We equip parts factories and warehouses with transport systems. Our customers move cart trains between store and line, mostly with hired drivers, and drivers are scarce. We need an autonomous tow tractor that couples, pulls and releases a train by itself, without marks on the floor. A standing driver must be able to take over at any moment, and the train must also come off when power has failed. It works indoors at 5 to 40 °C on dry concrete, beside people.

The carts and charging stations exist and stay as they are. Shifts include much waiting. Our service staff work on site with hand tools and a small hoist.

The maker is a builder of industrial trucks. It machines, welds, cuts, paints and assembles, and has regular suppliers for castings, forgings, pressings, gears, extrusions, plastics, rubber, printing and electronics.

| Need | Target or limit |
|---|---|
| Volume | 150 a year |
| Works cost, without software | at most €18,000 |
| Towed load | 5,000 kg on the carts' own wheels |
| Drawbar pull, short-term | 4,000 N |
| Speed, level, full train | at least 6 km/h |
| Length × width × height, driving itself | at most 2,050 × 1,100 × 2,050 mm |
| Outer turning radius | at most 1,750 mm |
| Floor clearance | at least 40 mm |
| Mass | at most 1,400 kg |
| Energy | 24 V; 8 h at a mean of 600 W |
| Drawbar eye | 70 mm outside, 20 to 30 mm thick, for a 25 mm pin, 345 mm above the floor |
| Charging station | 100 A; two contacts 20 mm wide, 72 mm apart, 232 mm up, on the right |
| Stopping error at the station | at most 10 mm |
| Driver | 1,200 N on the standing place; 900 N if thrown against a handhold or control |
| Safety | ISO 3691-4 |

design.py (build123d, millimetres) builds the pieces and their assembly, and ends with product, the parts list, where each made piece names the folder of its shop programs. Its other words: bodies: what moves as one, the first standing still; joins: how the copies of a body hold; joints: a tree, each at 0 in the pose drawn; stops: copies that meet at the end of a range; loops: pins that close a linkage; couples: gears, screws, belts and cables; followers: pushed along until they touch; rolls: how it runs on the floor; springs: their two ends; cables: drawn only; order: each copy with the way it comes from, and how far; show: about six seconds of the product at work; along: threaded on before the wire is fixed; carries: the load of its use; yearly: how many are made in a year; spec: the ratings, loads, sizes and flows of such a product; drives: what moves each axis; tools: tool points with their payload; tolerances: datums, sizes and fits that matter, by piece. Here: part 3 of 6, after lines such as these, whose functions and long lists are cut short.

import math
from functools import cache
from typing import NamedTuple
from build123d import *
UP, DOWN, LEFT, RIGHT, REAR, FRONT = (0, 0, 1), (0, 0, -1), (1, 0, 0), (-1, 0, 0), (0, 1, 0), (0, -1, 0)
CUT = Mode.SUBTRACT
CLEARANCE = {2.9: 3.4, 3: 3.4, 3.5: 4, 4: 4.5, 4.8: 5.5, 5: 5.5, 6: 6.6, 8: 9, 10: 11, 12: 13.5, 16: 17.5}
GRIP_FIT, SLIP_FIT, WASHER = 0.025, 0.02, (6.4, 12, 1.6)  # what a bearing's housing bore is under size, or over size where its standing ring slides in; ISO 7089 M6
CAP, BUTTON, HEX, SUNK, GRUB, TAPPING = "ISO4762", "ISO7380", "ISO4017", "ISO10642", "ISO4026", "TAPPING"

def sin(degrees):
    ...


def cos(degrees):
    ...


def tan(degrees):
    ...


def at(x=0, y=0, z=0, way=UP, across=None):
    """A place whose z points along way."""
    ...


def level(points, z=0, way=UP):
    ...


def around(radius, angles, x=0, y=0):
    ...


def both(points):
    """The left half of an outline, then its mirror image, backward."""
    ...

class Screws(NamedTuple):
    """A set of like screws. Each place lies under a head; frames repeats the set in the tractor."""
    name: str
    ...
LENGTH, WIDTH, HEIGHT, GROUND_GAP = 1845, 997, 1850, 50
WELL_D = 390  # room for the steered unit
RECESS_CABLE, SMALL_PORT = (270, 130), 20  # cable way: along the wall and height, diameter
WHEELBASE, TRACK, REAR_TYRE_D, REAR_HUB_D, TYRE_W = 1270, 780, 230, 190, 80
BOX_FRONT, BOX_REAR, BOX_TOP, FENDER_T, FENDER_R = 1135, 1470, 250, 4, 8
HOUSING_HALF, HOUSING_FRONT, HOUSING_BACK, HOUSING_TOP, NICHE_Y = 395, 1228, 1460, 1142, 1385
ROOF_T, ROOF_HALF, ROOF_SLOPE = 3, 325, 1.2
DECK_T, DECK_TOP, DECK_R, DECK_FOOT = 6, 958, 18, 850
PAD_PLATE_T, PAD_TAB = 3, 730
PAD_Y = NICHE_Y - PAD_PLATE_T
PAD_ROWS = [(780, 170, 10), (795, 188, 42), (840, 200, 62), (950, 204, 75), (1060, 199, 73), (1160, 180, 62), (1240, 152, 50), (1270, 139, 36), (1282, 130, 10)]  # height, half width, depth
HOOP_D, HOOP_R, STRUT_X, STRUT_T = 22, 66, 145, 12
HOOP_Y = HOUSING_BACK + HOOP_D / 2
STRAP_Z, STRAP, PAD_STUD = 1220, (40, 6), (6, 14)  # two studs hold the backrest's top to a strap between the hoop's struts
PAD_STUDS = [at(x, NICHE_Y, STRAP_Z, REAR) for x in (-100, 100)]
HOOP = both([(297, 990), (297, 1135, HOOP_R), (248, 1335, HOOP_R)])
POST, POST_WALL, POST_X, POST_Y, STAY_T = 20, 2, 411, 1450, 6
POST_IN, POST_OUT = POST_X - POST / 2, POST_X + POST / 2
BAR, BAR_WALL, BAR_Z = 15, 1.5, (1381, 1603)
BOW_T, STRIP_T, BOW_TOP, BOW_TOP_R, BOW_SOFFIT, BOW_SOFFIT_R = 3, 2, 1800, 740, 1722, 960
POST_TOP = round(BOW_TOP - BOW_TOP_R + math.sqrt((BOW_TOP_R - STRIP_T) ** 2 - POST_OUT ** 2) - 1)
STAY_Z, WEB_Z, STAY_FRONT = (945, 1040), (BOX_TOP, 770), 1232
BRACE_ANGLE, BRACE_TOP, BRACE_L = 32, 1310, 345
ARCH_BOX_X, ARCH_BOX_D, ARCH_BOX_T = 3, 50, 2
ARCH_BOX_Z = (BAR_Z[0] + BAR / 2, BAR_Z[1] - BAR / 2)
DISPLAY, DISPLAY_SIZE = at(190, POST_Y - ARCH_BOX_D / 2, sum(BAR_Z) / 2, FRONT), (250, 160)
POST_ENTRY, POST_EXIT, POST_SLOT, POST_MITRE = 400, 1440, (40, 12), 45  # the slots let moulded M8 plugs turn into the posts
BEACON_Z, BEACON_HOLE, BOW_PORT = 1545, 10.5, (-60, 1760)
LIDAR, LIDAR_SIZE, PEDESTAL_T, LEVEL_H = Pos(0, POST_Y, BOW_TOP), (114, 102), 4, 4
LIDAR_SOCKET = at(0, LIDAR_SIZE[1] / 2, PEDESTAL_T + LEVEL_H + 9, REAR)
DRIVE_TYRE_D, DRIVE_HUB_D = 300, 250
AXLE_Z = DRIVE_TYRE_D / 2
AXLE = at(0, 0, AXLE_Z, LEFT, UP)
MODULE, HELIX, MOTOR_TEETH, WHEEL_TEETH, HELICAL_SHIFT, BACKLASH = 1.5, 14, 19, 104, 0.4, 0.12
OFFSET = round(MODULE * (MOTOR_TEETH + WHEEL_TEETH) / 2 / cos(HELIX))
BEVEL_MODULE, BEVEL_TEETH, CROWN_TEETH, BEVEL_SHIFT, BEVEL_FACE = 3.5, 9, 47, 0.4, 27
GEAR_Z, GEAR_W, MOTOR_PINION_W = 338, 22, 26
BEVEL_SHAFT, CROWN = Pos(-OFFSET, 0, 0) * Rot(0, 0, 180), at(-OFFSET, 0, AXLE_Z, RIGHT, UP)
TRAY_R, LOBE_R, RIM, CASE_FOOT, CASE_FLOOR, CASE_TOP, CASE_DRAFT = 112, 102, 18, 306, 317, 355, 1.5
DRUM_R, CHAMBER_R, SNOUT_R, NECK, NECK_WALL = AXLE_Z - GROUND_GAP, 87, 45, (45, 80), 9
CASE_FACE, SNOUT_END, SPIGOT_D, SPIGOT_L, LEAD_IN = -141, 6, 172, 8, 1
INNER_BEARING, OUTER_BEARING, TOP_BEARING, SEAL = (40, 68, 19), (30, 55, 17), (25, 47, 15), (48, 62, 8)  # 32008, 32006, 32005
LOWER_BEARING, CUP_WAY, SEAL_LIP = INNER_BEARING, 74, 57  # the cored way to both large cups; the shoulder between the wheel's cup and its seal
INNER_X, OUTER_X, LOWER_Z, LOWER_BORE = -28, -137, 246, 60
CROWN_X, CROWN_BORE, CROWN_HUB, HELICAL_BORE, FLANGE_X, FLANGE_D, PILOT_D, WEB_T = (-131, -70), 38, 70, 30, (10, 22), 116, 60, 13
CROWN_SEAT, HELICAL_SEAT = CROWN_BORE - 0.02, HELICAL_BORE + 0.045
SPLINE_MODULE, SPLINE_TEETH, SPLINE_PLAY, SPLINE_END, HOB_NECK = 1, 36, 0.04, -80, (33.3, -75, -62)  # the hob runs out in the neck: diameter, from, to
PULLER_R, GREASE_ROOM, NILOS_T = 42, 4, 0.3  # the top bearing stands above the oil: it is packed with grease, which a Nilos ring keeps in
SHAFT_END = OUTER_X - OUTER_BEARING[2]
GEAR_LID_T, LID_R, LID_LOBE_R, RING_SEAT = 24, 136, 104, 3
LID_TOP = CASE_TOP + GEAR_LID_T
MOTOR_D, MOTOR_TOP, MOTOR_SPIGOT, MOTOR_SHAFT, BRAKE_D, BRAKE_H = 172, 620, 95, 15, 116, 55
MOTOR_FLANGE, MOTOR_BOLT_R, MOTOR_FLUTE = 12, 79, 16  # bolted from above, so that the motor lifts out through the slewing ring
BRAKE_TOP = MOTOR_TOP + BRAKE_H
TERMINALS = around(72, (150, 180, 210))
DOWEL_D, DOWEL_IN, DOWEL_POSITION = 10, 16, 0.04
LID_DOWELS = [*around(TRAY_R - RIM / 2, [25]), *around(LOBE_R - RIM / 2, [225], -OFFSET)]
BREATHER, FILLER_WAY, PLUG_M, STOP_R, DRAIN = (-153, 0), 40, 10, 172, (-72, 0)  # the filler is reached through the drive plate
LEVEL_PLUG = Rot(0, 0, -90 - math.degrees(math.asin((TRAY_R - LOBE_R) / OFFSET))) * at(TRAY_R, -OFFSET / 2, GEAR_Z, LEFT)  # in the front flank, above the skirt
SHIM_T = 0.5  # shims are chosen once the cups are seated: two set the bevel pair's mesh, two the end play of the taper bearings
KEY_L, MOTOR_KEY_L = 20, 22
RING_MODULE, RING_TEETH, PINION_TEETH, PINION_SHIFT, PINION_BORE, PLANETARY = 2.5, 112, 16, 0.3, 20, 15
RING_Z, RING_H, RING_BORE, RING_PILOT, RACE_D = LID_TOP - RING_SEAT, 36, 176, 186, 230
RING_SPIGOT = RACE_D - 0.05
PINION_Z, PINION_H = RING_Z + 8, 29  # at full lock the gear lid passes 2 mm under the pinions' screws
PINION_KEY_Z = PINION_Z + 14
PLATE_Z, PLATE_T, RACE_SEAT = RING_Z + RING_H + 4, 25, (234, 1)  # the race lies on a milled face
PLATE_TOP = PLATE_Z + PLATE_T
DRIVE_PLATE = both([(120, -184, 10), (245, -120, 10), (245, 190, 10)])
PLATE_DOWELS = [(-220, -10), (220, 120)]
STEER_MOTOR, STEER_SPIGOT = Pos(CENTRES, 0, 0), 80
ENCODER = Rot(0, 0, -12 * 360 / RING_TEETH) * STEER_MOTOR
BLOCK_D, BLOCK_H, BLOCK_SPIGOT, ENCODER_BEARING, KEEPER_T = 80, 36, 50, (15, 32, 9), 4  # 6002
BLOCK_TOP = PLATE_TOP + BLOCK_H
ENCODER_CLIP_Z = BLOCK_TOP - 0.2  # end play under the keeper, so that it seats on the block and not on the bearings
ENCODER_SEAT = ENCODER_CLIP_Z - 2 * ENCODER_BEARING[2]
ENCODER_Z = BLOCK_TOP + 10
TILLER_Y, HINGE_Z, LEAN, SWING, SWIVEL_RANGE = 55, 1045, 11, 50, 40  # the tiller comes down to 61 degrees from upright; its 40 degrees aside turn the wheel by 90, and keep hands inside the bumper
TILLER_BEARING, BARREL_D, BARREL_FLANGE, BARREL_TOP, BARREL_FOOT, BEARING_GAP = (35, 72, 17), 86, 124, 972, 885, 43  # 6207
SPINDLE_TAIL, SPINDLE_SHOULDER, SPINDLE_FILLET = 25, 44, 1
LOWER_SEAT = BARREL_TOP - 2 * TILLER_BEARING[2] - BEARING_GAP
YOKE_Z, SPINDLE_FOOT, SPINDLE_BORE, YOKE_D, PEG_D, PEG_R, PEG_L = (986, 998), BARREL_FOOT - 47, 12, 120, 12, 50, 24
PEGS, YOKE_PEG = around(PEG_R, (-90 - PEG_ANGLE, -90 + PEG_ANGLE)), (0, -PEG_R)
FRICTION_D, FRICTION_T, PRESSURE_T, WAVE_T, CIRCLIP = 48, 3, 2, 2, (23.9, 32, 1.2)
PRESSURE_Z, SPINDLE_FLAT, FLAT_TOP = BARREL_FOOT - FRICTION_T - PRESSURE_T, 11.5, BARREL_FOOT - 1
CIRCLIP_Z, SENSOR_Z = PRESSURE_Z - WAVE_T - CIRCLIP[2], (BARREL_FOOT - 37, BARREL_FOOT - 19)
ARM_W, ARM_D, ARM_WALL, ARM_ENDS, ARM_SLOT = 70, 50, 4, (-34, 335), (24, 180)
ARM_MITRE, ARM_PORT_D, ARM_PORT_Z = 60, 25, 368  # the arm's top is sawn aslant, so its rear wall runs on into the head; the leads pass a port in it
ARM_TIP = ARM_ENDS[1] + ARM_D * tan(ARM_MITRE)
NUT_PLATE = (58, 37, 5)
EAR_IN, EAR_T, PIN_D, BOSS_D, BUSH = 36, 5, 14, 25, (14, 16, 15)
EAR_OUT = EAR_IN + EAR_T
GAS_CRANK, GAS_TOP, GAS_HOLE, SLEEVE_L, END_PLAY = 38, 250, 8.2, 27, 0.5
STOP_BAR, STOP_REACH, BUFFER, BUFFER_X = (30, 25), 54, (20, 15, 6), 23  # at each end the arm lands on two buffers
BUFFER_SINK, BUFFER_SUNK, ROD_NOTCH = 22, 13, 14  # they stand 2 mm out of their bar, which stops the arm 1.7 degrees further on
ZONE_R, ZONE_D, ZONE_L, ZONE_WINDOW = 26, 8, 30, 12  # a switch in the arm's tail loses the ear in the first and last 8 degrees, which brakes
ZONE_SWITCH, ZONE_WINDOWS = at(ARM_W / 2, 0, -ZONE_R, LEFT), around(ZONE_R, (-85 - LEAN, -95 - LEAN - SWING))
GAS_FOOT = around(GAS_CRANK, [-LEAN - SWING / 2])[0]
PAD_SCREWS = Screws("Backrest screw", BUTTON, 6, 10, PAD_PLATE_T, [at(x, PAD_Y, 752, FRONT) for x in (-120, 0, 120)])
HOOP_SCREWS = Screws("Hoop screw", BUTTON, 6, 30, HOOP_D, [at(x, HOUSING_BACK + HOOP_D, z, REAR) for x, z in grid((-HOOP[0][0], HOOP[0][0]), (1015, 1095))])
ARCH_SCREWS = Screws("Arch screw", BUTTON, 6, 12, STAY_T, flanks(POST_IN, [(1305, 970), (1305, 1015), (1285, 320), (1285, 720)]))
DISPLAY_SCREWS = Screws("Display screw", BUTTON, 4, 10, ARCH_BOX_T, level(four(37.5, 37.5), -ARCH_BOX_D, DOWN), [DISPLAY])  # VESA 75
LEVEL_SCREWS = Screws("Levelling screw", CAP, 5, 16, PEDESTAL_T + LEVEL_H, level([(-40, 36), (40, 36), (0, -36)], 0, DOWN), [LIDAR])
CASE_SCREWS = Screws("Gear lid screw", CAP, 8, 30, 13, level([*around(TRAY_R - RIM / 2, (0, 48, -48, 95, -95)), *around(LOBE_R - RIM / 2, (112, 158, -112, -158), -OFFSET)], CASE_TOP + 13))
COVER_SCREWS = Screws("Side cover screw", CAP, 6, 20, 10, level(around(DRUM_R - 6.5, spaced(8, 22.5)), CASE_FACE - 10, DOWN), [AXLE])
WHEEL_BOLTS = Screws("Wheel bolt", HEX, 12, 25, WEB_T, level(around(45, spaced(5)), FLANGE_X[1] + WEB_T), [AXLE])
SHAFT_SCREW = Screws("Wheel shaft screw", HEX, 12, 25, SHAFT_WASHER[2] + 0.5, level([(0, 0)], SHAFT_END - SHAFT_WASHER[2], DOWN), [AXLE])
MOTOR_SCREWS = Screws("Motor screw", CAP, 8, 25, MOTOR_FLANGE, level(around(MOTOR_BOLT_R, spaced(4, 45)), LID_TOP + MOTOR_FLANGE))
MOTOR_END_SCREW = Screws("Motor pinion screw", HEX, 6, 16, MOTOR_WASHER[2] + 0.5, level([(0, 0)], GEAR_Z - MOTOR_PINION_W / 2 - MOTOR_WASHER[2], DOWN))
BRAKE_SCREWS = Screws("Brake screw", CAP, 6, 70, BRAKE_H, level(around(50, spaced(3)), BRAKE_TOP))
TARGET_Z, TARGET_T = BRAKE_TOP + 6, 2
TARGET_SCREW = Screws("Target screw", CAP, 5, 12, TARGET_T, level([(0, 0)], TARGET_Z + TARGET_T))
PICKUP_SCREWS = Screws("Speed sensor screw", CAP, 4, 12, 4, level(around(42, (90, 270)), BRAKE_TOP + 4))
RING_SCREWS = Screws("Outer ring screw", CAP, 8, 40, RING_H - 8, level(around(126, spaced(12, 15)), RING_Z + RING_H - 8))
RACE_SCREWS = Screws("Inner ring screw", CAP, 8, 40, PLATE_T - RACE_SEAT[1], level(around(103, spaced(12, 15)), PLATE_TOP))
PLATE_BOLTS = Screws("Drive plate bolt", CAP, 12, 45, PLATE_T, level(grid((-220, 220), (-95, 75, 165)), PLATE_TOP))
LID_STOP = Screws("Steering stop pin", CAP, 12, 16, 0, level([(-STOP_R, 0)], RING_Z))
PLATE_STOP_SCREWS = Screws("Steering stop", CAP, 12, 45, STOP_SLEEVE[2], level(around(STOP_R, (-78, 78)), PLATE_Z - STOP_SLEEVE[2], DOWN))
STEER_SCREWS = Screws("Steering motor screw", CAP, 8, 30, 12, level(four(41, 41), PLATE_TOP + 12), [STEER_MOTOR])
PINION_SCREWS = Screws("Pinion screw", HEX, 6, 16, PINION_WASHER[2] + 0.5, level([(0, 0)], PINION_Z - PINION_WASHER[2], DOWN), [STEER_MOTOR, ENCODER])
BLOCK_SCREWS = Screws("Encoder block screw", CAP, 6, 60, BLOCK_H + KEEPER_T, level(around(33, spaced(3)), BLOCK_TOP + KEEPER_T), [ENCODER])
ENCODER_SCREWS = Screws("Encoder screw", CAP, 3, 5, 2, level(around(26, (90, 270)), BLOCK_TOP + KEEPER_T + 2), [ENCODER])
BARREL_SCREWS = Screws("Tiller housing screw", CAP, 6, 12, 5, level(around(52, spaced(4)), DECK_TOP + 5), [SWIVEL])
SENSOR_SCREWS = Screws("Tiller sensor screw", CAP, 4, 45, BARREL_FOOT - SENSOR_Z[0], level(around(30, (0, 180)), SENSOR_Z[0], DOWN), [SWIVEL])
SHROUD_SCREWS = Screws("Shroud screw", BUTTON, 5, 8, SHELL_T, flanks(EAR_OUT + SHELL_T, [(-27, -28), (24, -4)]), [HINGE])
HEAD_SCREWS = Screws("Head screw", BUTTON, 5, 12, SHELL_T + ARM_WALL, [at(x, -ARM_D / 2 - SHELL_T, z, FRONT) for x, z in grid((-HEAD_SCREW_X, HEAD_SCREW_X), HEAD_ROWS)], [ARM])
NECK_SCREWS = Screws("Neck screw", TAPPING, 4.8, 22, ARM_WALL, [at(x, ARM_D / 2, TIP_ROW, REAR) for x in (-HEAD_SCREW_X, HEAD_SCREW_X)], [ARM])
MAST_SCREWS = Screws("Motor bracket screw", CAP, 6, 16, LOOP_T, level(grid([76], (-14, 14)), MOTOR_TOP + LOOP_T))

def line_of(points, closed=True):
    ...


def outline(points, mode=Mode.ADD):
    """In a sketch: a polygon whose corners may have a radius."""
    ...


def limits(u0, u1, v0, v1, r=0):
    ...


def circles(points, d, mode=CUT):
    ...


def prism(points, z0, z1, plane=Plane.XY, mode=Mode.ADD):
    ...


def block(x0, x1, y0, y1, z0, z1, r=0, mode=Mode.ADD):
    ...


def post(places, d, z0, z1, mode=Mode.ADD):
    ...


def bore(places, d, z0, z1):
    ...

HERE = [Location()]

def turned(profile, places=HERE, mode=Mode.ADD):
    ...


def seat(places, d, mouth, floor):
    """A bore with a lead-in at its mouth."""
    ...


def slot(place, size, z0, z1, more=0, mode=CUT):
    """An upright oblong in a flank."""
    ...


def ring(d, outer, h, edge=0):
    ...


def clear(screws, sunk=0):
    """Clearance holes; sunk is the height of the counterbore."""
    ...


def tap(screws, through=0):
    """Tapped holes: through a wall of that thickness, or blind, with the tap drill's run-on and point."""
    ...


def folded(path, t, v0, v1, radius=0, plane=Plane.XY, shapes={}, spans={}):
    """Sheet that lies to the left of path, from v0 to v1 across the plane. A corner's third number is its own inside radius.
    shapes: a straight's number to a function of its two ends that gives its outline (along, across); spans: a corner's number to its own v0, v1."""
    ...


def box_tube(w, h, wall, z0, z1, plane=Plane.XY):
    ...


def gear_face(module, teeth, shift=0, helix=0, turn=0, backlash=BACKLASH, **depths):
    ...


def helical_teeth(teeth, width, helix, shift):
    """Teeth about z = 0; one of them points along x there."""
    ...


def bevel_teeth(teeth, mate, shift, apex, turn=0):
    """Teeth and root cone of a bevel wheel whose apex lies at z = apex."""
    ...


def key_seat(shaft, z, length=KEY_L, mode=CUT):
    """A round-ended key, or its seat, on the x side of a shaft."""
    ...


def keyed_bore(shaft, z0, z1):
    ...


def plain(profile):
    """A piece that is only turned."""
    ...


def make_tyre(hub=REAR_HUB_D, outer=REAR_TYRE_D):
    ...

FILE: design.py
def make_backrest_plate():
    with BuildPart() as part:
        with BuildSketch(Plane.XZ.offset(-PAD_Y)):
            outline(both([(150, PAD_TAB, 12), *[(w - 4, z) for z, w, _ in PAD_ROWS[2:-2]], (PAD_ROWS[-1][1], PAD_ROWS[-1][0] - 4, 12)]))
        extrude(amount=-PAD_PLATE_T)
        clear(PAD_SCREWS)
    return part.part


def make_hoop():
    with BuildPart() as part:
        with BuildSketch(Plane.XY.offset(HOOP[0][1])):
            circles([(HOOP[0][0], HOOP_Y)], HOOP_D, Mode.ADD)
        sweep(path=Plane.XZ.offset(-HOOP_Y) * line_of(HOOP, False))
        clear(HOOP_SCREWS)
    return part.part


def make_hoop_strut():
    top, foot = HOOP[2][1], HOUSING_TOP + ROOF_T + 0.5
    with BuildPart() as part:
        with BuildSketch(Plane.YZ):
            outline([(NICHE_Y + 0.5, foot), (HOUSING_BACK, foot), (HOOP_Y + 14, top - 30, 30), (HOOP_Y + 14, top - 4), (HOOP_Y - 30, top - 4, 12), (NICHE_Y + 0.5, top - 65, 30)])
            circles([(HOOP_Y, top)], HOOP_D + 0.2)
        extrude(amount=STRUT_T / 2, both=True)
    return part.part


def make_hoop_strap():
    (w, t), half = STRAP, STRUT_X - STRUT_T / 2
    with BuildPart() as part:
        with BuildSketch(Plane.XZ.offset(-NICHE_Y)):
            outline(limits(-half, half, STRAP_Z - w / 2, STRAP_Z + w / 2))
            circles([(p.position.X, STRAP_Z) for p in PAD_STUDS], PAD_STUD[0] + 2.5)  # room for the studs' flanges
        extrude(amount=-t)
    return part.part


# ================================================================ sensor arch
def make_arch_post(side=1):
    """Its top is mitred, and so opens into the bow"""
    with BuildPart() as part:
        box_tube(POST, POST, POST_WALL, BOX_TOP, POST_TOP)
        split(bisect_by=Plane((side * POST / 2, 0, POST_TOP), z_dir=(-side * sin(POST_MITRE), 0, cos(POST_MITRE))), keep=Keep.BOTTOM)
        for z in (POST_ENTRY, POST_EXIT)[:1 + (side > 0)]:
            slot(at(-side * POST / 2, 0, z, (side, 0, 0)), POST_SLOT, 0, POST_WALL)
        if side > 0:
            bore([at(0, 0, BEACON_Z, LEFT)], BEACON_HOLE, -POST, POST)
    return part.part


def make_crossbar():
    with BuildPart() as part:
        box_tube(BAR, BAR, BAR_WALL, -POST_IN, POST_IN, Plane.YZ)
        bore([at(-POST_IN / 2, 0, -BAR / 2)], 4, 0, BAR_WALL)  # vent
    return part.part


def make_brace():
    with BuildPart() as part:
        box_tube(BAR, BAR, BAR_WALL, -BRACE_L, BAR)
        split(bisect_by=Plane((0, 0, 0), z_dir=(0, cos(BRACE_ANGLE), sin(BRACE_ANGLE))), keep=Keep.BOTTOM)
    return part.part


def make_arch_stay(heights=STAY_Z):
    with BuildPart() as part:
        with BuildSketch(Plane.YZ):
            outline(limits(STAY_FRONT, POST_Y + POST / 2 - 3, *heights, 4))
            circles({(p.position.Y, p.position.Z) for p in ARCH_SCREWS.places}, CLEARANCE[ARCH_SCREWS.m])
            with Locations((POST_Y + 5, POST_ENTRY)):
                RectangleRounded(30, POST_SLOT[0] + 24, 6, mode=CUT)  # cable way
        extrude(amount=STAY_T / 2, both=True)
    return part.part


def make_arch_web():
    return make_arch_stay(WEB_Z)


def make_bow_plate():
    with BuildPart() as part:
        with BuildSketch(Plane.XZ):
            outline(limits(-POST_OUT, POST_OUT, BAR_Z[1], BOW_TOP + 1))
            circles([(0, BOW_TOP - BOW_TOP_R)], 2 * BOW_TOP_R, Mode.INTERSECT)
            circles([(0, BOW_SOFFIT - BOW_SOFFIT_R)], 2 * BOW_SOFFIT_R)
        extrude(amount=BOW_T / 2, both=True)
    return part.part


def make_rear_bow_plate():
    with BuildPart() as part:
        add(make_bow_plate())
        bore([at(BOW_PORT[0], 0, BOW_PORT[1], REAR)], SMALL_PORT, -BOW_T, BOW_T)  # lidar cable
    return part.part


def make_bow_strip(radius=BOW_TOP_R, half=POST_OUT):
    """A rolled strip whose upper face, of that radius, touches z = 0 and ends at x = half."""
    slope = math.degrees(math.asin((half - 10) / radius))
    rise, run = radius * (1 / cos(slope) - 1), half - 0.3
    with BuildPart() as part:
        folded(both([(run, rise - run * tan(slope)), (0, rise, radius - STRIP_T)]), STRIP_T, -POST / 2, POST / 2, plane=Plane.XZ)
    return part.part


def make_bow_soffit():
    return make_bow_strip(BOW_SOFFIT_R + STRIP_T, POST_IN)


def make_pedestal():
    with BuildPart() as part:
        with BuildSketch():
            RectangleRounded(*LIDAR_SIZE, 12)
        extrude(amount=PEDESTAL_T)
        clear(LEVEL_SCREWS)
    return part.part


def make_lidar():
    (w, l), foot, top = LIDAR_SIZE, PEDESTAL_T + LEVEL_H, HEIGHT - BOW_TOP
    with BuildPart() as part:
        block(-w / 2, w / 2, -l / 2, l / 2, foot, foot + 18, 12)
        block(2 - w / 2, w / 2 - 2, 2 - l / 2, l / 2 - 2, foot + 18, top - 6, 16)
        block(-w / 2, w / 2, -l / 2, l / 2, top - 6, top, 12)
        chamfer(part.edges().group_by(Axis.Z)[-1], 2)
        post([LIDAR_SOCKET], 8, 0, 10)
        tap(LEVEL_SCREWS)
    return part.part


def make_arch_box():
    (z0, z1), y0, y1 = ARCH_BOX_Z, POST_Y - ARCH_BOX_D / 2 + 2 * ARCH_BOX_T, POST_Y + ARCH_BOX_D / 2
    with BuildPart() as part:
        folded([(y0, z0), (y1, z0), (y1, z1), (y0, z1)], ARCH_BOX_T, ARCH_BOX_X + ARCH_BOX_T, POST_IN - ARCH_BOX_T, plane=Plane.YZ)
        clear(DISPLAY_SCREWS.fitted)
    return part.part

def make_arch_box_front():
    (w, h), y0, y1 = DISPLAY_SIZE, POST_Y - ARCH_BOX_D / 2, POST_Y + ARCH_BOX_D / 2
    with BuildPart() as part:
        folded([(ARCH_BOX_X, y1), (ARCH_BOX_X, y0), (POST_IN, y0), (POST_IN, y1)], ARCH_BOX_T, *ARCH_BOX_Z)
        prism(limits(-w / 2 - 0.5, w / 2 + 0.5, -h / 2 - 0.5, h / 2 + 0.5, 4), 0, -ARCH_BOX_T, Plane(DISPLAY), CUT)
        slot(at(POST_IN, POST_Y, POST_EXIT, LEFT), POST_SLOT, -ARCH_BOX_T, 0)
        bore([at(POST_IN, POST_Y, BEACON_Z, LEFT)], BEACON_HOLE, 0, -ARCH_BOX_T)
    return part.part


def make_display():
    w, h = DISPLAY_SIZE
    with BuildPart() as part:
        block(-w / 2, w / 2, -h / 2, h / 2, -20, 0, 4)
        block(-60, 60, -55, 55, ARCH_BOX_T - ARCH_BOX_D, -20, 6)
        post([at(60, -20, -33, LEFT)], 8, 0, 10)
        tap(DISPLAY_SCREWS)
    return part.part


def make_cable_bush():
    with BuildPart() as part:
        slot(Location(), POST_SLOT, -4, 0, 0.2, Mode.ADD)
        slot(Location(), POST_SLOT, 0, 1.5, 2, Mode.ADD)
        slot(Location(), POST_SLOT, -4, 1.5, -1.5)
    return part.part


BEACON = [(0, -32), (10, -32, 0.5), (10, 0), (20, 0), (20, 12), (30, 14), (30, 38, 5), (0, 38)]


# ================================================================ traction drive
def tray_plan(inset=0, big=TRAY_R, small=LOBE_R):
    """Two circles, about the motor and about the bevel shaft, and their tangents."""
    turn = 180 - math.degrees(math.acos((big - small) / OFFSET))
    (a, b, c), (d, e, f) = around(big - inset, (-turn, 0, turn)), around(small - inset, (turn, 180, -turn), -OFFSET)
    with BuildSketch() as sketch:
        with BuildLine():
            ThreePointArc(a, b, c)
            Line(c, d)
            ThreePointArc(d, e, f)
            Line(f, a)
        make_face()
    return sketch.face()


LOWER_TOP = LOWER_Z + LOWER_BEARING[2]
INNER_END = INNER_X + INNER_BEARING[2]
SEAL_X = SNOUT_END - LEAD_IN - SEAL[2]  # the seal goes in from the wheel's side
INNER_CUP, OUTER_CUP, LOWER_CUP, TOP_CUP = [size[1] - GRIP_FIT for size in (INNER_BEARING, OUTER_BEARING, LOWER_BEARING, TOP_BEARING)]


def case_outside(top=CASE_TOP, face=CASE_FACE, end=SNOUT_END):
    """The casting is parted at y = 0, so the tray's underside rises to both sides."""
    with BuildPart() as part:
        extrude(Pos(0, 0, CASE_FOOT) * tray_plan(), top - CASE_FOOT, dir=UP)
        prism(both([(LID_R, CASE_FOOT - 1), (LID_R, CASE_FOOT + LID_R * tan(CASE_DRAFT)), (0, CASE_FOOT)]), -WELL_D, WELL_D, Plane.YZ, CUT)
        with BuildSketch(Plane.XY.offset(AXLE_Z)):
            with Locations((-OFFSET, 0)):
                Ellipse(*NECK)
        extrude(amount=CASE_FLOOR - AXLE_Z)
        turned([(0, face), (2 * DRUM_R, face), (2 * DRUM_R, -54, 4), (2 * SNOUT_R, -42), (2 * SNOUT_R, end), (0, end)], [AXLE])
    return part.part


def case_room(stock=0):
    """The cored oil room; stock is what it leaves on the side cover's bore."""
    with BuildPart() as part:
        with BuildSketch(Plane.XY.offset(AXLE_Z + 20)):
            with Locations((-OFFSET, 0)):
                Ellipse(NECK[0] - NECK_WALL - 2, NECK[1] - NECK_WALL - 3)
        extrude(amount=CASE_FLOOR - AXLE_Z - 20)
        post([BEVEL_SHAFT], 2 * NECK[0] - 4, AXLE_Z + 10, LOWER_TOP + 2, CUT)
        post([BEVEL_SHAFT], CUP_WAY, LOWER_TOP + 2, CASE_FLOOR)
        post([BEVEL_SHAFT], LOWER_BORE, AXLE_Z, LOWER_TOP + 2)
        extrude(Pos(0, 0, CASE_FLOOR) * tray_plan(RIM), CASE_TOP - CASE_FLOOR, dir=UP)
        mouth = SPIGOT_D - 2 * stock
        turned([(0, CASE_FACE), (mouth, CASE_FACE), (mouth, CASE_FACE + SPIGOT_L + 2), (2 * CHAMBER_R, CASE_FACE + SPIGOT_L + 2), (2 * CHAMBER_R, -64, 4), (CUP_WAY, -54),
                (CUP_WAY, INNER_X - 2), (SEAL_LIP, INNER_X - 2), (SEAL_LIP, SNOUT_END), (0, SNOUT_END)], [AXLE])
    return part.part


def make_gear_case():
    """Filled with oil up to its level plug; the oil and the flange sealant under lid and motor are left out"""
    with BuildPart() as part:
        add(case_outside())
        add(case_room(), mode=CUT)
        seat([BEVEL_SHAFT], LOWER_CUP, LOWER_TOP + 2, LOWER_Z)
        seat([AXLE], INNER_CUP, INNER_X - 2, INNER_END)
        seat([AXLE], SEAL[1], SNOUT_END, SEAL_X)
        seat([AXLE], SPIGOT_D, CASE_FACE, CASE_FACE + SPIGOT_L)
        bore([LEVEL_PLUG], PLUG_M, 0, -RIM)
        tap(CASE_SCREWS)
        tap(COVER_SCREWS.fitted)
        turned([(0, 0), (DOWEL_D, 0), (DOWEL_D, -DOWEL_IN), (DOWEL_D - 0.2, -DOWEL_IN), (DOWEL_D - 0.2, -DOWEL_IN - 0.5), (0, -DOWEL_IN - 3.45)], level(LID_DOWELS, CASE_TOP), CUT)
    return part.part


def lid_plan():
    with BuildSketch() as sketch:
        add(tray_plan(0, LID_R, LID_LOBE_R))
    return sketch.face()


def make_gear_lid():
    with BuildPart() as part:
        extrude(Pos(0, 0, CASE_TOP) * lid_plan(), RING_Z - CASE_TOP, dir=UP)
        post(HERE, RING_SPIGOT, RING_Z, LID_TOP)
        seat(HERE, MOTOR_SPIGOT, LID_TOP, CASE_TOP)
        seat([BEVEL_SHAFT], TOP_CUP, CASE_TOP, CASE_TOP + TOP_BEARING[2])
        bore([BEVEL_SHAFT], TOP_BEARING[1] - 6, CASE_TOP, CASE_TOP + TOP_BEARING[2] + GREASE_ROOM)
        clear(CASE_SCREWS, GEAR_LID_T)
        tap(MOTOR_SCREWS)
        tap(RING_SCREWS)
        tap(LID_STOP, GEAR_LID_T)
        bore(level([BREATHER]), PLUG_M, CASE_TOP, RING_Z)
        bore(level(LID_DOWELS), DOWEL_D + 0.02, CASE_TOP, LID_TOP)
    return part.part


O_RING, O_RING_X, O_RING_W = (167, 3), CASE_FACE + 4, 4
SIDE_COVER = [(0, SHAFT_END - 22), (70, SHAFT_END - 22, 3), (70, CASE_FACE - 10), (2 * DRUM_R, CASE_FACE - 10, 1), (2 * DRUM_R, CASE_FACE, 0.5), (SPIGOT_D - 0.06, CASE_FACE),
              (SPIGOT_D - 0.06, CASE_FACE + SPIGOT_L, 0.8), (OUTER_CUP, CASE_FACE + SPIGOT_L, 0.8), (OUTER_CUP, SHAFT_END), (48, SHAFT_END), (48, SHAFT_END - 15), (0, SHAFT_END - 15)]
O_RING_GROOVE = (O_RING[0] + 0.2, O_RING_X - O_RING_W / 2, O_RING_X + O_RING_W / 2)
SHAFT_NECK = [(CROWN_SEAT, SPLINE_END), *[(HOB_NECK[0], x) for x in HOB_NECK[1:]], (39.8, HOB_NECK[2] + 7)]
WHEEL_SHAFT = [(0, SHAFT_END + 0.5), (OUTER_BEARING[0] + 0.01, SHAFT_END + 0.5, 1), (OUTER_BEARING[0] + 0.01, CROWN_X[0] + 0.5), (CROWN_SEAT, CROWN_X[0] + 0.5, 1), *SHAFT_NECK,
               (39.8, INNER_X - 3), (INNER_BEARING[0] + 0.01, INNER_X - 2), (INNER_BEARING[0] + 0.01, INNER_END), (SEAL[0], INNER_END, 1), (SEAL[0], FLANGE_X[0]),
               (FLANGE_D, FLANGE_X[0], 1), (FLANGE_D, FLANGE_X[1], 1), (PILOT_D - 0.05, FLANGE_X[1]), (PILOT_D - 0.05, FLANGE_X[1] + 10, 1), (0, FLANGE_X[1] + 10)]
SHAFT_SPACER = ring(INNER_BEARING[0] + 0.1, 48, INNER_X - CROWN_X[1] - SHIM_T, 0.4)
CROWN_RING = ring(OUTER_BEARING[0] + 0.1, 46, CROWN_X[0] - OUTER_X - SHIM_T, 0.4)
GEAR_RING = ring(TOP_BEARING[0] + 0.1, 38, CASE_TOP - GEAR_Z - GEAR_W / 2 - SHIM_T - NILOS_T, 0.4)
NILOS_RING = [(TOP_BEARING[0] + 0.1, 0), (39, 0), (41, -1.2), (43.8, -1.2), (44.8, 0), (45.6, 0), (44.2, -1.2 - NILOS_T), (40.7, -1.2 - NILOS_T), (38.7, -NILOS_T), (TOP_BEARING[0] + 0.1, -NILOS_T)]
PULLER_THREADS = Screws("Puller thread", CAP, 8, 10, 0, level(around(PULLER_R, (0, 180)), -CROWN_X[0] - OFFSET))
WEB_X = FLANGE_X[1] + WEB_T
DRIVE_HUB = [(PILOT_D, FLANGE_X[1], 1), (FLANGE_D + 8, FLANGE_X[1]), (FLANGE_D + 8, FLANGE_X[1] - 2), (DRIVE_HUB_D - 28, FLANGE_X[1] - 2, 5), (DRIVE_HUB_D - 23, -TYRE_W / 2), (DRIVE_HUB_D, -TYRE_W / 2, 1),
             (DRIVE_HUB_D, TYRE_W / 2, 1), (DRIVE_HUB_D - 50, TYRE_W / 2), (DRIVE_HUB_D - 58, WEB_X), (PILOT_D, WEB_X, 1)]
DRAIN_PLUG = [(0, -12), (PLUG_M, -12, 0.6), (PLUG_M, 0), (15, 0), (15, 4, 0.5), (0, 4)]
TAPER_PLUG = [(0, -9), (PLUG_M, -9, 0.6), (PLUG_M, 0), (5, 0), (5, -5), (0, -5)]
BREATHER_PLUG = [(4, -10), (PLUG_M, -10, 0.6), (PLUG_M, 0), (14, 0), (14, 12, 2), (0, 12), (0, 9), (4, 9)]
SHAFT_SEAL = [(SEAL[0], 1), (SEAL[0] + 5, 0), (SEAL[0] + 5, 5), (SEAL[1] - 4, 5), (SEAL[1] - 4, 0), (SEAL[1], 0), (SEAL[1], SEAL[2], 0.5), (SEAL[0] + 2, SEAL[2]), (SEAL[0] + 2, 3)]


def make_side_cover():
    with BuildPart() as part:
        turned(SIDE_COVER)
        turned(ring(O_RING_GROOVE[0], SPIGOT_D, O_RING_W), [Pos(0, 0, O_RING_GROOVE[1])], CUT)
        clear(COVER_SCREWS)
        bore(level([DRAIN]), PLUG_M, CASE_FACE - 10, CASE_FACE + SPIGOT_L)
    return part.part


def make_wheel_shaft():
    with BuildPart() as part:
        turned(WHEEL_SHAFT)
        with BuildSketch(Plane.XY.offset(CROWN_X[0])) as gaps:
            Circle(CROWN_BORE / 2 + 1)
            add(gear_face(SPLINE_MODULE, SPLINE_TEETH, backlash=SPLINE_PLAY, tip=1.1), mode=CUT)
        extrude(gaps.sketch, HOB_NECK[1] - CROWN_X[0], mode=CUT)
        tap(SHAFT_SCREW)
        tap(WHEEL_BOLTS, FLANGE_X[1] - FLANGE_X[0])
    return part.part


def make_shaft_spacer():
    return plain(SHAFT_SPACER)


def make_crown_ring():
    return plain(CROWN_RING)


def make_gear_ring():
    return plain(GEAR_RING)


def make_drive_hub():
    with BuildPart() as part:
        turned(DRIVE_HUB)
        clear(WHEEL_BOLTS)
    return part.part


def make_drive_tyre():
    return make_tyre(DRIVE_HUB_D, DRIVE_TYRE_D)


def make_crown_wheel():
    """One of a lapped spiral bevel pair; its teeth are drawn straight"""
    front, back = -CROWN_X[1] - OFFSET, -CROWN_X[0] - OFFSET
    with BuildPart() as part:
        d, z = bevel_teeth(CROWN_TEETH, BEVEL_TEETH, -BEVEL_SHIFT, 0, 180 / CROWN_TEETH)
        turned([(0, front), (CROWN_HUB, front, 1), (CROWN_HUB, z - 1), (d, z - 1), (d, back - 4), (120, back), (0, back)])
        extrude(Pos(0, 0, front) * gear_face(SPLINE_MODULE, SPLINE_TEETH, backlash=0, root=0.8), back - front, dir=UP, mode=CUT)
        turned([(0, front), (CROWN_BORE + 1, front), (0, front + (CROWN_BORE + 1) / 2)], mode=CUT)
        tap(PULLER_THREADS)
    return part.part


def make_bevel_shaft():
    shoulder, step, top = GEAR_Z - GEAR_W / 2, GEAR_Z + GEAR_W / 2 - 0.2, CASE_TOP + TOP_BEARING[2]
    with BuildPart() as part:
        d, z = bevel_teeth(BEVEL_TEETH, CROWN_TEETH, BEVEL_SHIFT, AXLE_Z)
        turned([(0, z), (d, z), (LOWER_BEARING[0] + 0.012, z + 6), (LOWER_BEARING[0] + 0.012, LOWER_TOP + SHIM_T), (48, LOWER_TOP + SHIM_T), (48, shoulder), (HELICAL_SEAT, shoulder), (HELICAL_SEAT, step, 0.5),
                (TOP_BEARING[0] + 0.012, step), (TOP_BEARING[0] + 0.012, top, 1), (0, top)])
        key_seat(HELICAL_BORE, GEAR_Z)
    return part.part


def make_motor_pinion():
    with BuildPart() as part:
        helical_teeth(MOTOR_TEETH, MOTOR_PINION_W, HELIX, HELICAL_SHIFT)
        keyed_bore(MOTOR_SHAFT, -MOTOR_PINION_W / 2, MOTOR_PINION_W / 2)
    return part.part


def make_helical_wheel():
    with BuildPart() as part:
        helical_teeth(WHEEL_TEETH, GEAR_W, -HELIX, -HELICAL_SHIFT)
        keyed_bore(HELICAL_BORE, -GEAR_W / 2, GEAR_W / 2)
    return part.part


def make_traction_motor():
    z0, z1 = LID_TOP, MOTOR_TOP
    with BuildPart() as part:
        turned([(25.2, z0 - 3), (MOTOR_SPIGOT - 0.04, z0 - 3, 0.5), (MOTOR_SPIGOT - 0.04, z0), (MOTOR_D, z0, 3), (MOTOR_D, z0 + 34), (MOTOR_D - 20, z0 + 34), (MOTOR_D - 20, z1 - 30), (MOTOR_D, z1 - 30),
                (MOTOR_D, z1, 3), (25.2, z1), (25.2, z1 - 24), (132, z1 - 24), (132, z1 - 52), (91, z1 - 52), (91, z0 + 56), (132, z0 + 56), (132, z0 + 28), (25.2, z0 + 28)])
        with BuildSketch(Plane.XY.offset(z0 + 34)):
            with PolarLocations(MOTOR_D / 2 - 6, 32):
                Rectangle(11, 4)
        extrude(amount=z1 - z0 - 64)
        post(level(TERMINALS), 18, z1, z1 + 10)
        post(level(TERMINALS), 8, z1 + 10, z1 + 26)
        bore(MOTOR_SCREWS.places, MOTOR_FLUTE, 0, z1 - z0)
        clear(MOTOR_SCREWS)
        tap(BRAKE_SCREWS)
        tap(MAST_SCREWS)
    return part.part


def make_traction_rotor():
    z0, z1, end, shoulder = LID_TOP + 56, MOTOR_TOP - 52, GEAR_Z - MOTOR_PINION_W / 2 + 0.5, GEAR_Z + MOTOR_PINION_W / 2
    with BuildPart() as part:
        turned([(0, end), (MOTOR_SHAFT - 0.01, end, 0.5), (MOTOR_SHAFT - 0.01, shoulder), (25, shoulder), (25, LID_TOP + 28.2), (32, LID_TOP + 28.2), (32, z0), (90, z0), (90, z1), (32, z1), (32, MOTOR_TOP - 24.2),
                (25, MOTOR_TOP - 24.2), (25, MOTOR_TOP + 4), (19.99, MOTOR_TOP + 4), (19.99, TARGET_Z, 0.5), (0, TARGET_Z)])
        key_seat(MOTOR_SHAFT, GEAR_Z, MOTOR_KEY_L)
        key_seat(20, MOTOR_TOP + 15)
        tap(MOTOR_END_SCREW)
        tap(TARGET_SCREW)
    return part.part


def make_brake():
    z = MOTOR_TOP
    with BuildPart() as part:
        turned([(26, z), (BRAKE_D, z), (BRAKE_D, z + 7), (BRAKE_D - 3, z + 7), (BRAKE_D - 3, z + 22), (BRAKE_D, z + 22), (BRAKE_D, BRAKE_TOP, 2), (26, BRAKE_TOP), (26, z + 26.2), (40, z + 26.2),
                (40, z + 16.2), (88, z + 16.2), (88, z + 6.8), (40, z + 6.8), (40, z + 3.8), (26, z + 3.8)])
        clear(BRAKE_SCREWS)
        tap(PICKUP_SCREWS)
    return part.part


def make_brake_disc():
    z = MOTOR_TOP
    with BuildPart() as part:
        turned([(0, z + 4), (38, z + 4), (38, z + 7), (86, z + 7), (86, z + 16), (38, z + 16), (38, z + 26), (0, z + 26)])
        keyed_bore(20, z + 4, z + 26)
    return part.part


def make_target_disc():
    with BuildPart() as part:
        with BuildSketch(Plane.XY.offset(TARGET_Z)):
            Circle(28)
            with PolarLocations(28, 16):
                Rectangle(12, 5, mode=CUT)
        extrude(amount=TARGET_T)
        clear(TARGET_SCREW)
    return part.part


def make_speed_sensor():
    z = BRAKE_TOP
    with BuildPart() as part:
        with BuildSketch(Plane.XY.offset(z)):
            SlotOverall(98, 20, rotation=90)
        extrude(amount=4)
        turned([(0, z), (68, z), (68, z + 24, 4), (0, z + 24)])
        bore(HERE, 58, z, z + 18)
        clear(PICKUP_SCREWS)
    return part.part


# ================================================================ steering
def make_toothed_ring():
    middle = RING_Z + RING_H / 2 + 2
    with BuildPart() as part:
        extrude(Pos(0, 0, RING_Z) * gear_face(RING_MODULE, RING_TEETH, -PINION_SHIFT, turn=180 / RING_TEETH), RING_H, dir=UP)
        turned([(0, RING_Z), (RACE_D + 1, RING_Z), (RACE_D, RING_Z + 0.5), (RACE_D, middle - 3), (RACE_D + 5, middle), (RACE_D, middle + 3), (RACE_D, RING_Z + RING_H), (0, RING_Z + RING_H)], mode=CUT)
        clear(RING_SCREWS, RING_H)
    return part.part


def make_inner_race():
    foot, middle, top, d = LID_TOP + 2, RING_Z + RING_H / 2 + 2, PLATE_Z + RACE_SEAT[1], RACE_D - 0.3
    with BuildPart() as part:
        turned([(RING_BORE, foot), (d, foot), (d, middle - 2.9), (d + 4.9, middle), (d, middle + 2.9), (d, top), (RING_PILOT - 0.05, top), (RING_PILOT - 0.05, top + 5, 0.5), (RING_BORE, top + 5)])
        tap(RACE_SCREWS)
    return part.part


def make_drive_plate():
    with BuildPart() as part:
        with BuildSketch(Plane.XY.offset(PLATE_Z)):
            outline(DRIVE_PLATE)
            circles([BREATHER], FILLER_WAY)
        extrude(amount=PLATE_T)
        bore(HERE, RACE_SEAT[0], PLATE_Z, PLATE_Z + RACE_SEAT[1])
        seat(HERE, RING_PILOT, PLATE_Z + RACE_SEAT[1], PLATE_TOP)
        for place, d in ((STEER_MOTOR, STEER_SPIGOT), (ENCODER, BLOCK_SPIGOT)):
            seat([place], d, PLATE_TOP, PLATE_Z)
        for screws in (RACE_SCREWS, PLATE_BOLTS):
            clear(screws)
        for screws in (STEER_SCREWS.fitted, BLOCK_SCREWS.fitted, PLATE_STOP_SCREWS):
            tap(screws, PLATE_T)
        bore(level(PLATE_DOWELS), DOWEL_D + 0.02, PLATE_Z, PLATE_TOP)
    return part.part


def make_steering_pinion():
    with BuildPart() as part:
        extrude(gear_face(RING_MODULE, PINION_TEETH, PINION_SHIFT), PINION_H, dir=UP)
        keyed_bore(PINION_BORE, 0, PINION_H)
    return part.part


PINION_TOP = PINION_Z + PINION_H
PINION_SEAT = [(0, PINION_Z + 0.5), (PINION_BORE - 0.02, PINION_Z + 0.5, 0.5), (PINION_BORE - 0.02, PINION_TOP)]
STEER_MOTOR_TOP = PLATE_TOP + 250


def make_steering_motor():
    z = PLATE_TOP
    with BuildPart() as part:
        block(-50, 50, -50, 50, z, z + 12, 8)
        turned([(0, z - 3), (STEER_SPIGOT - 0.04, z - 3, 0.5), (STEER_SPIGOT - 0.04, z), (88, z), (88, z + 95, 2), (0, z + 95)])
        block(-40, 40, -40, 40, z + 95, STEER_MOTOR_TOP - 25, 14)
        turned([(0, STEER_MOTOR_TOP - 25), (74, STEER_MOTOR_TOP - 25), (74, STEER_MOTOR_TOP, 4), (0, STEER_MOTOR_TOP)])
        post([at(x, 40, STEER_MOTOR_TOP - 50, REAR) for x in (-13, 13)], 20, 0, 18)
        turned([(0, z - 3), (25.2, z - 3), (25.2, z + 20), (60.4, z + 20), (60.4, z + 50.4), (0, z + 50.4)], mode=CUT)
        clear(STEER_SCREWS)
    return part.part


def make_steering_output():
    z = PLATE_TOP
    with BuildPart() as part:
        turned([*PINION_SEAT, (25, PINION_TOP), (25, z + 20.2), (60, z + 20.2), (60, z + 50.2), (0, z + 50.2)])
        key_seat(PINION_BORE, PINION_KEY_Z)
        tap(PINION_SCREWS)
    return part.part


ENCODER_BLOCK = [(27, PLATE_TOP - 5), (BLOCK_SPIGOT - 0.04, PLATE_TOP - 5, 0.8), (BLOCK_SPIGOT - 0.04, PLATE_TOP), (BLOCK_D, PLATE_TOP, 0.5), (BLOCK_D, BLOCK_TOP, 1),
                 (ENCODER_BEARING[1] + SLIP_FIT, BLOCK_TOP, 0.5), (ENCODER_BEARING[1] + SLIP_FIT, ENCODER_SEAT), (27, ENCODER_SEAT)]
ENCODER_SHAFT = [*PINION_SEAT, (25, PINION_TOP, 0.5), (25, PINION_TOP + 10, 0.5), (19, PINION_TOP + 10), (19, ENCODER_SEAT), (ENCODER_BEARING[0] + 0.005, ENCODER_SEAT),
                 (ENCODER_BEARING[0] + 0.005, BLOCK_TOP + 5, 0.5), (9.98, BLOCK_TOP + 5), (9.98, ENCODER_Z + 22, 0.5), (0, ENCODER_Z + 22)]
ENCODER_GROOVE = (12, ENCODER_CLIP_Z, ENCODER_CLIP_Z + 1.35)  # DIN 6799 size 12


def make_encoder_block():
    with BuildPart() as part:
        turned(ENCODER_BLOCK)
        clear(BLOCK_SCREWS)
    return part.part


def make_encoder_shaft():
    with BuildPart() as part:
        turned(ENCODER_SHAFT)
        turned(ring(ENCODER_GROOVE[0], 20, ENCODER_GROOVE[2] - ENCODER_GROOVE[1]), [Pos(0, 0, ENCODER_GROOVE[1])], CUT)
        key_seat(PINION_BORE, PINION_KEY_Z)
        tap(PINION_SCREWS)
    return part.part


def make_bearing_keeper():
    with BuildPart() as part:
        with BuildSketch(Plane.XY.offset(BLOCK_TOP)):
            Circle(BLOCK_D / 2 + 1)
            Circle(13.5, mode=CUT)
        extrude(amount=KEEPER_T)
        clear(BLOCK_SCREWS)
        tap(ENCODER_SCREWS, KEEPER_T)
    return part.part


ENCODER_SOCKETS = [at(31, 0, ENCODER_Z + z, LEFT) for z in (50, 32)]


def make_steering_encoder():
    z, foot = ENCODER_Z + 10, BLOCK_TOP + KEEPER_T
    with BuildPart() as part:
        turned([(15.2, z), (38, z), (38, z + 50, 2), (0, z + 50), (0, z + 18.4), (22.4, z + 18.4), (22.4, z + 14), (15.2, z + 14)])
        for side in (1, -1):
            prism([(side * y, h) for y, h in [(17, foot), (31, foot), (31, foot + 2), (19, foot + 2), (19, z + 6), (17, z + 6)]], -5, 5, Plane.YZ)
        post(ENCODER_SOCKETS, 12, -14, 0)
        clear(ENCODER_SCREWS)
    return part.part


ENCODER_HUB = [(10, ENCODER_Z), (24, ENCODER_Z), (24, ENCODER_Z + 8), (15, ENCODER_Z + 8), (15, ENCODER_Z + 24.2), (22, ENCODER_Z + 24.2), (22, ENCODER_Z + 28.2), (0, ENCODER_Z + 28.2), (0, ENCODER_Z + 23), (10, ENCODER_Z + 23)]


# ================================================================ tiller
SLEEVE_BORE, BARREL_FLOOR, TAIL_D, SPINDLE_SEAT = 65, LOWER_SEAT - 1.5, SPINDLE_TAIL - 0.05, TILLER_BEARING[0] + 0.005
# The bearings are pressed on the bare spindle. The housing is warmed to 80 C, which widens it by 0.1, so their outer rings go in without force on the balls.
TILLER_HOUSING = [(30, BARREL_FOOT, 0.5), (BARREL_D, BARREL_FOOT, 1), (BARREL_D, DECK_TOP), (BARREL_FLANGE, DECK_TOP, 0.5), (BARREL_FLANGE, BARREL_TOP, 1), (TILLER_BEARING[1] - GRIP_FIT, BARREL_TOP, 0.8),
                  (TILLER_BEARING[1] - GRIP_FIT, LOWER_SEAT), (SLEEVE_BORE, LOWER_SEAT), (SLEEVE_BORE, BARREL_FLOOR), (30, BARREL_FLOOR)]
SPINDLE = [(SPINDLE_BORE, SPINDLE_FOOT, 0.8), (TAIL_D, SPINDLE_FOOT, 1), (TAIL_D, LOWER_SEAT), (SPINDLE_SEAT, LOWER_SEAT, 1), (SPINDLE_SEAT, BARREL_TOP),
           (SPINDLE_SHOULDER, BARREL_TOP), (SPINDLE_SHOULDER, YOKE_Z[0]), (YOKE_D, YOKE_Z[0], 0.5), (YOKE_D, YOKE_Z[1], 0.5), (SPINDLE_BORE, YOKE_Z[1], 0.8)]
SPINDLE_GROOVE = (CIRCLIP[0], CIRCLIP_Z - 0.1, CIRCLIP_Z + CIRCLIP[2])  # DIN 471 size 25
BEARING_SLEEVE = ring(SLEEVE_BORE, TILLER_BEARING[1] - 0.15, BEARING_GAP, 0.4)
FRICTION_WASHER = ring(25.3, FRICTION_D, FRICTION_T)
HINGE_BOSS = ring(BUSH[1], BOSS_D - 0.2, 2 * (EAR_IN - END_PLAY), 0.5)
HINGE_PIN = [(0, -EAR_OUT - 4.5), (PIN_D - 0.04, -EAR_OUT - 4.5, 0.8), (PIN_D - 0.04, EAR_OUT), (20, EAR_OUT), (20, EAR_OUT + 3, 0.8), (0, EAR_OUT + 3)]
PIN_GROOVE = (12, -EAR_OUT - END_PLAY - 1.35, -EAR_OUT - END_PLAY)  # DIN 6799 size 12
GAS_SLEEVE = ring(GAS_HOLE, 12, SLEEVE_L - END_PLAY)
ZONE_BODY = [(0, -ZONE_L), (ZONE_D, -ZONE_L, 0.5), (ZONE_D, 0, 0.5), (0, 0)]
SENSOR_HUB = [(TAIL_D, SENSOR_Z[0] - 8), (32, SENSOR_Z[0] - 8), (32, SENSOR_Z[0] + 6), (40, SENSOR_Z[0] + 6), (40, SENSOR_Z[1] - 6), (32, SENSOR_Z[1] - 6), (32, SENSOR_Z[1]), (TAIL_D, SENSOR_Z[1])]


def make_tiller_housing():
    with BuildPart() as part:
        turned(TILLER_HOUSING)
        clear(BARREL_SCREWS, 10)
        tap(SENSOR_SCREWS, BARREL_FLOOR - BARREL_FOOT)
        bore(level(PEGS), PEG_D, DECK_TOP, BARREL_TOP)
    return part.part


def make_tiller_spindle():
    with BuildPart() as part:
        turned(SPINDLE)
        fillet(part.edges().filter_by(GeomType.CIRCLE).filter_by_position(Axis.Z, BARREL_TOP - 0.1, BARREL_TOP + 0.1).sort_by(SortBy.RADIUS)[0], SPINDLE_FILLET)
        turned(ring(SPINDLE_GROOVE[0], 30, SPINDLE_GROOVE[2] - SPINDLE_GROOVE[1]), [Pos(0, 0, SPINDLE_GROOVE[1])], CUT)
        bore(level([YOKE_PEG]), PEG_D, *YOKE_Z)
        block(-10, 10, -20, -SPINDLE_FLAT, SPINDLE_FOOT, FLAT_TOP, mode=CUT)  # turns the pressure washer, and seats the sensor's set screw
    return part.part


def make_bearing_sleeve():
    return plain(BEARING_SLEEVE)


def make_friction_washer():
    return plain(FRICTION_WASHER)


def make_pressure_washer():
    """Keyed to the spindle, so that the swivel slips on the friction washer only."""
    with BuildPart() as part:
        with BuildSketch(Plane.XY.offset(PRESSURE_Z)):
            Circle(FRICTION_D / 2)
            Circle(SPINDLE_TAIL / 2 + 0.15, mode=CUT)
            outline(limits(-8, 8, -15, -SPINDLE_FLAT - 0.15))
        extrude(amount=PRESSURE_T)
    return part.part


def make_hinge_boss():
    return plain(HINGE_BOSS)


def make_gas_sleeve():
    return plain(GAS_SLEEVE)

def make_tiller_sensor():
    z0, z1 = SENSOR_Z
    with BuildPart() as part:
        turned([(32.2, z0), (54, z0), (54, z1), (32.2, z1), (32.2, z1 - 5.8), (40.4, z1 - 5.8), (40.4, z0 + 5.8), (32.2, z0 + 5.8)])
        post(SENSOR_SCREWS.places, 10, 0, -SENSOR_SCREWS.grip)
        clear(SENSOR_SCREWS)
    return part.part


def make_hub(profile, grub):
    with BuildPart() as part:
        turned(profile)
        bore(grub.places, grub.m, 2, -grub.length - 2)
    return part.part


def make_yoke_ear():
    foot = YOKE_Z[1] - HINGE_Z
    with BuildPart() as part:
        with BuildSketch(Plane.YZ):
            outline([(-28, foot), (28, foot), (90, -14, 4), (76, 14, 4), (14, 24, 30), (-11, 76, 4), (-40, 82, 4), (-47, 46, 2), (-38, 44), (-38, -32, 20)])
            Circle(PIN_D / 2, mode=CUT)
            circles(ZONE_WINDOWS, ZONE_WINDOW)
            circles([GAS_FOOT], GAS_HOLE)
            circles({(p.position.Y, p.position.Z) for p in SHROUD_SCREWS.places}, SHROUD_SCREWS.m)
        extrude(amount=EAR_T / 2, both=True)
    return part.part


BUFFERS, BUFFER_STUD = level([(-BUFFER_X, 0), (BUFFER_X, 0)]), 10


def make_stop_bar():
    w, t = STOP_BAR
    with BuildPart() as part:
        block(-EAR_IN, EAR_IN, -w / 2, w / 2, BUFFER_SUNK - t, BUFFER_SUNK)
        block(-ROD_NOTCH / 2, ROD_NOTCH / 2, -w / 2, w / 2, 0, BUFFER_SUNK, mode=CUT)  # passes the gas spring's rod
        bore(BUFFERS, BUFFER_SINK, 0, BUFFER_SUNK)
        bore(BUFFERS, BUFFER[2], 0, BUFFER_SUNK - t)
    return part.part


def make_buffer():
    d, h, m = BUFFER
    return plain([(0, -BUFFER_STUD), (m, -BUFFER_STUD, 0.6), (m, 0), (d, 0), (d, h, 1), (0, h)])


def make_tiller_arm():
    w, top = ARM_SLOT
    with BuildPart() as part:
        box_tube(ARM_W, ARM_D, ARM_WALL, ARM_ENDS[0], ARM_TIP + 1)
        split(bisect_by=Plane((0, ARM_D / 2, ARM_TIP), z_dir=(0, sin(ARM_MITRE), -cos(ARM_MITRE))))
        bore([at(way=LEFT)], BOSS_D, -ARM_W, ARM_W)
        bore([at(0, 0, GAS_TOP, LEFT)], GAS_HOLE, -ARM_W, ARM_W)
        with BuildSketch(Plane.XZ):
            SlotOverall(2 * top, w, rotation=90)  # room for the gas spring
        extrude(amount=-ARM_D, mode=CUT)
        clear(HEAD_SCREWS)
        clear(NECK_SCREWS)
        bore([at(0, ARM_D / 2, ARM_PORT_Z, REAR)], ARM_PORT_D, 0, -ARM_WALL)
        bore([ZONE_SWITCH], ZONE_D, 0, -ARM_WALL)
    return part.part


def make_nut_plate():
    """Welded into the arm's top for the head's screws"""
    w, h, t = NUT_PLATE
    with BuildPart() as part:
        block(-w / 2, w / 2, ARM_WALL - ARM_D / 2, ARM_WALL - ARM_D / 2 + t, ARM_ENDS[1] - h, ARM_ENDS[1])
        tap(HEAD_SCREWS, t)
    return part.part


def make_hinge_pin():
    with BuildPart() as part:
        turned(HINGE_PIN)
        turned(ring(PIN_GROOVE[0], 20, PIN_GROOVE[2] - PIN_GROOVE[1]), [Pos(0, 0, PIN_GROOVE[1])], CUT)
    return part.part


def make_gas_rod():
    with BuildPart() as part:
        post([at(way=LEFT)], 15, SLEEVE_L - EAR_IN, EAR_IN - SLEEVE_L)
        turned([(0, 5), (8, 5), (8, 150), (14.8, 150), (14.8, 160), (0, 160)])
        bore([at(way=LEFT)], 8.1, -EAR_IN, EAR_IN)
    return part.part


def make_gas_pin(grip):
    """A clevis pin for the gas spring's 8 mm eyes; its groove is DIN 6799 size 6."""
    groove = -grip - END_PLAY
    return plain([(0, groove - 3), (7.97, groove - 3, 0.6), (7.97, groove - 0.75), (6, groove - 0.75), (6, groove), (7.97, groove), (7.97, 0), (12, 0), (12, 2, 0.5), (0, 2)])
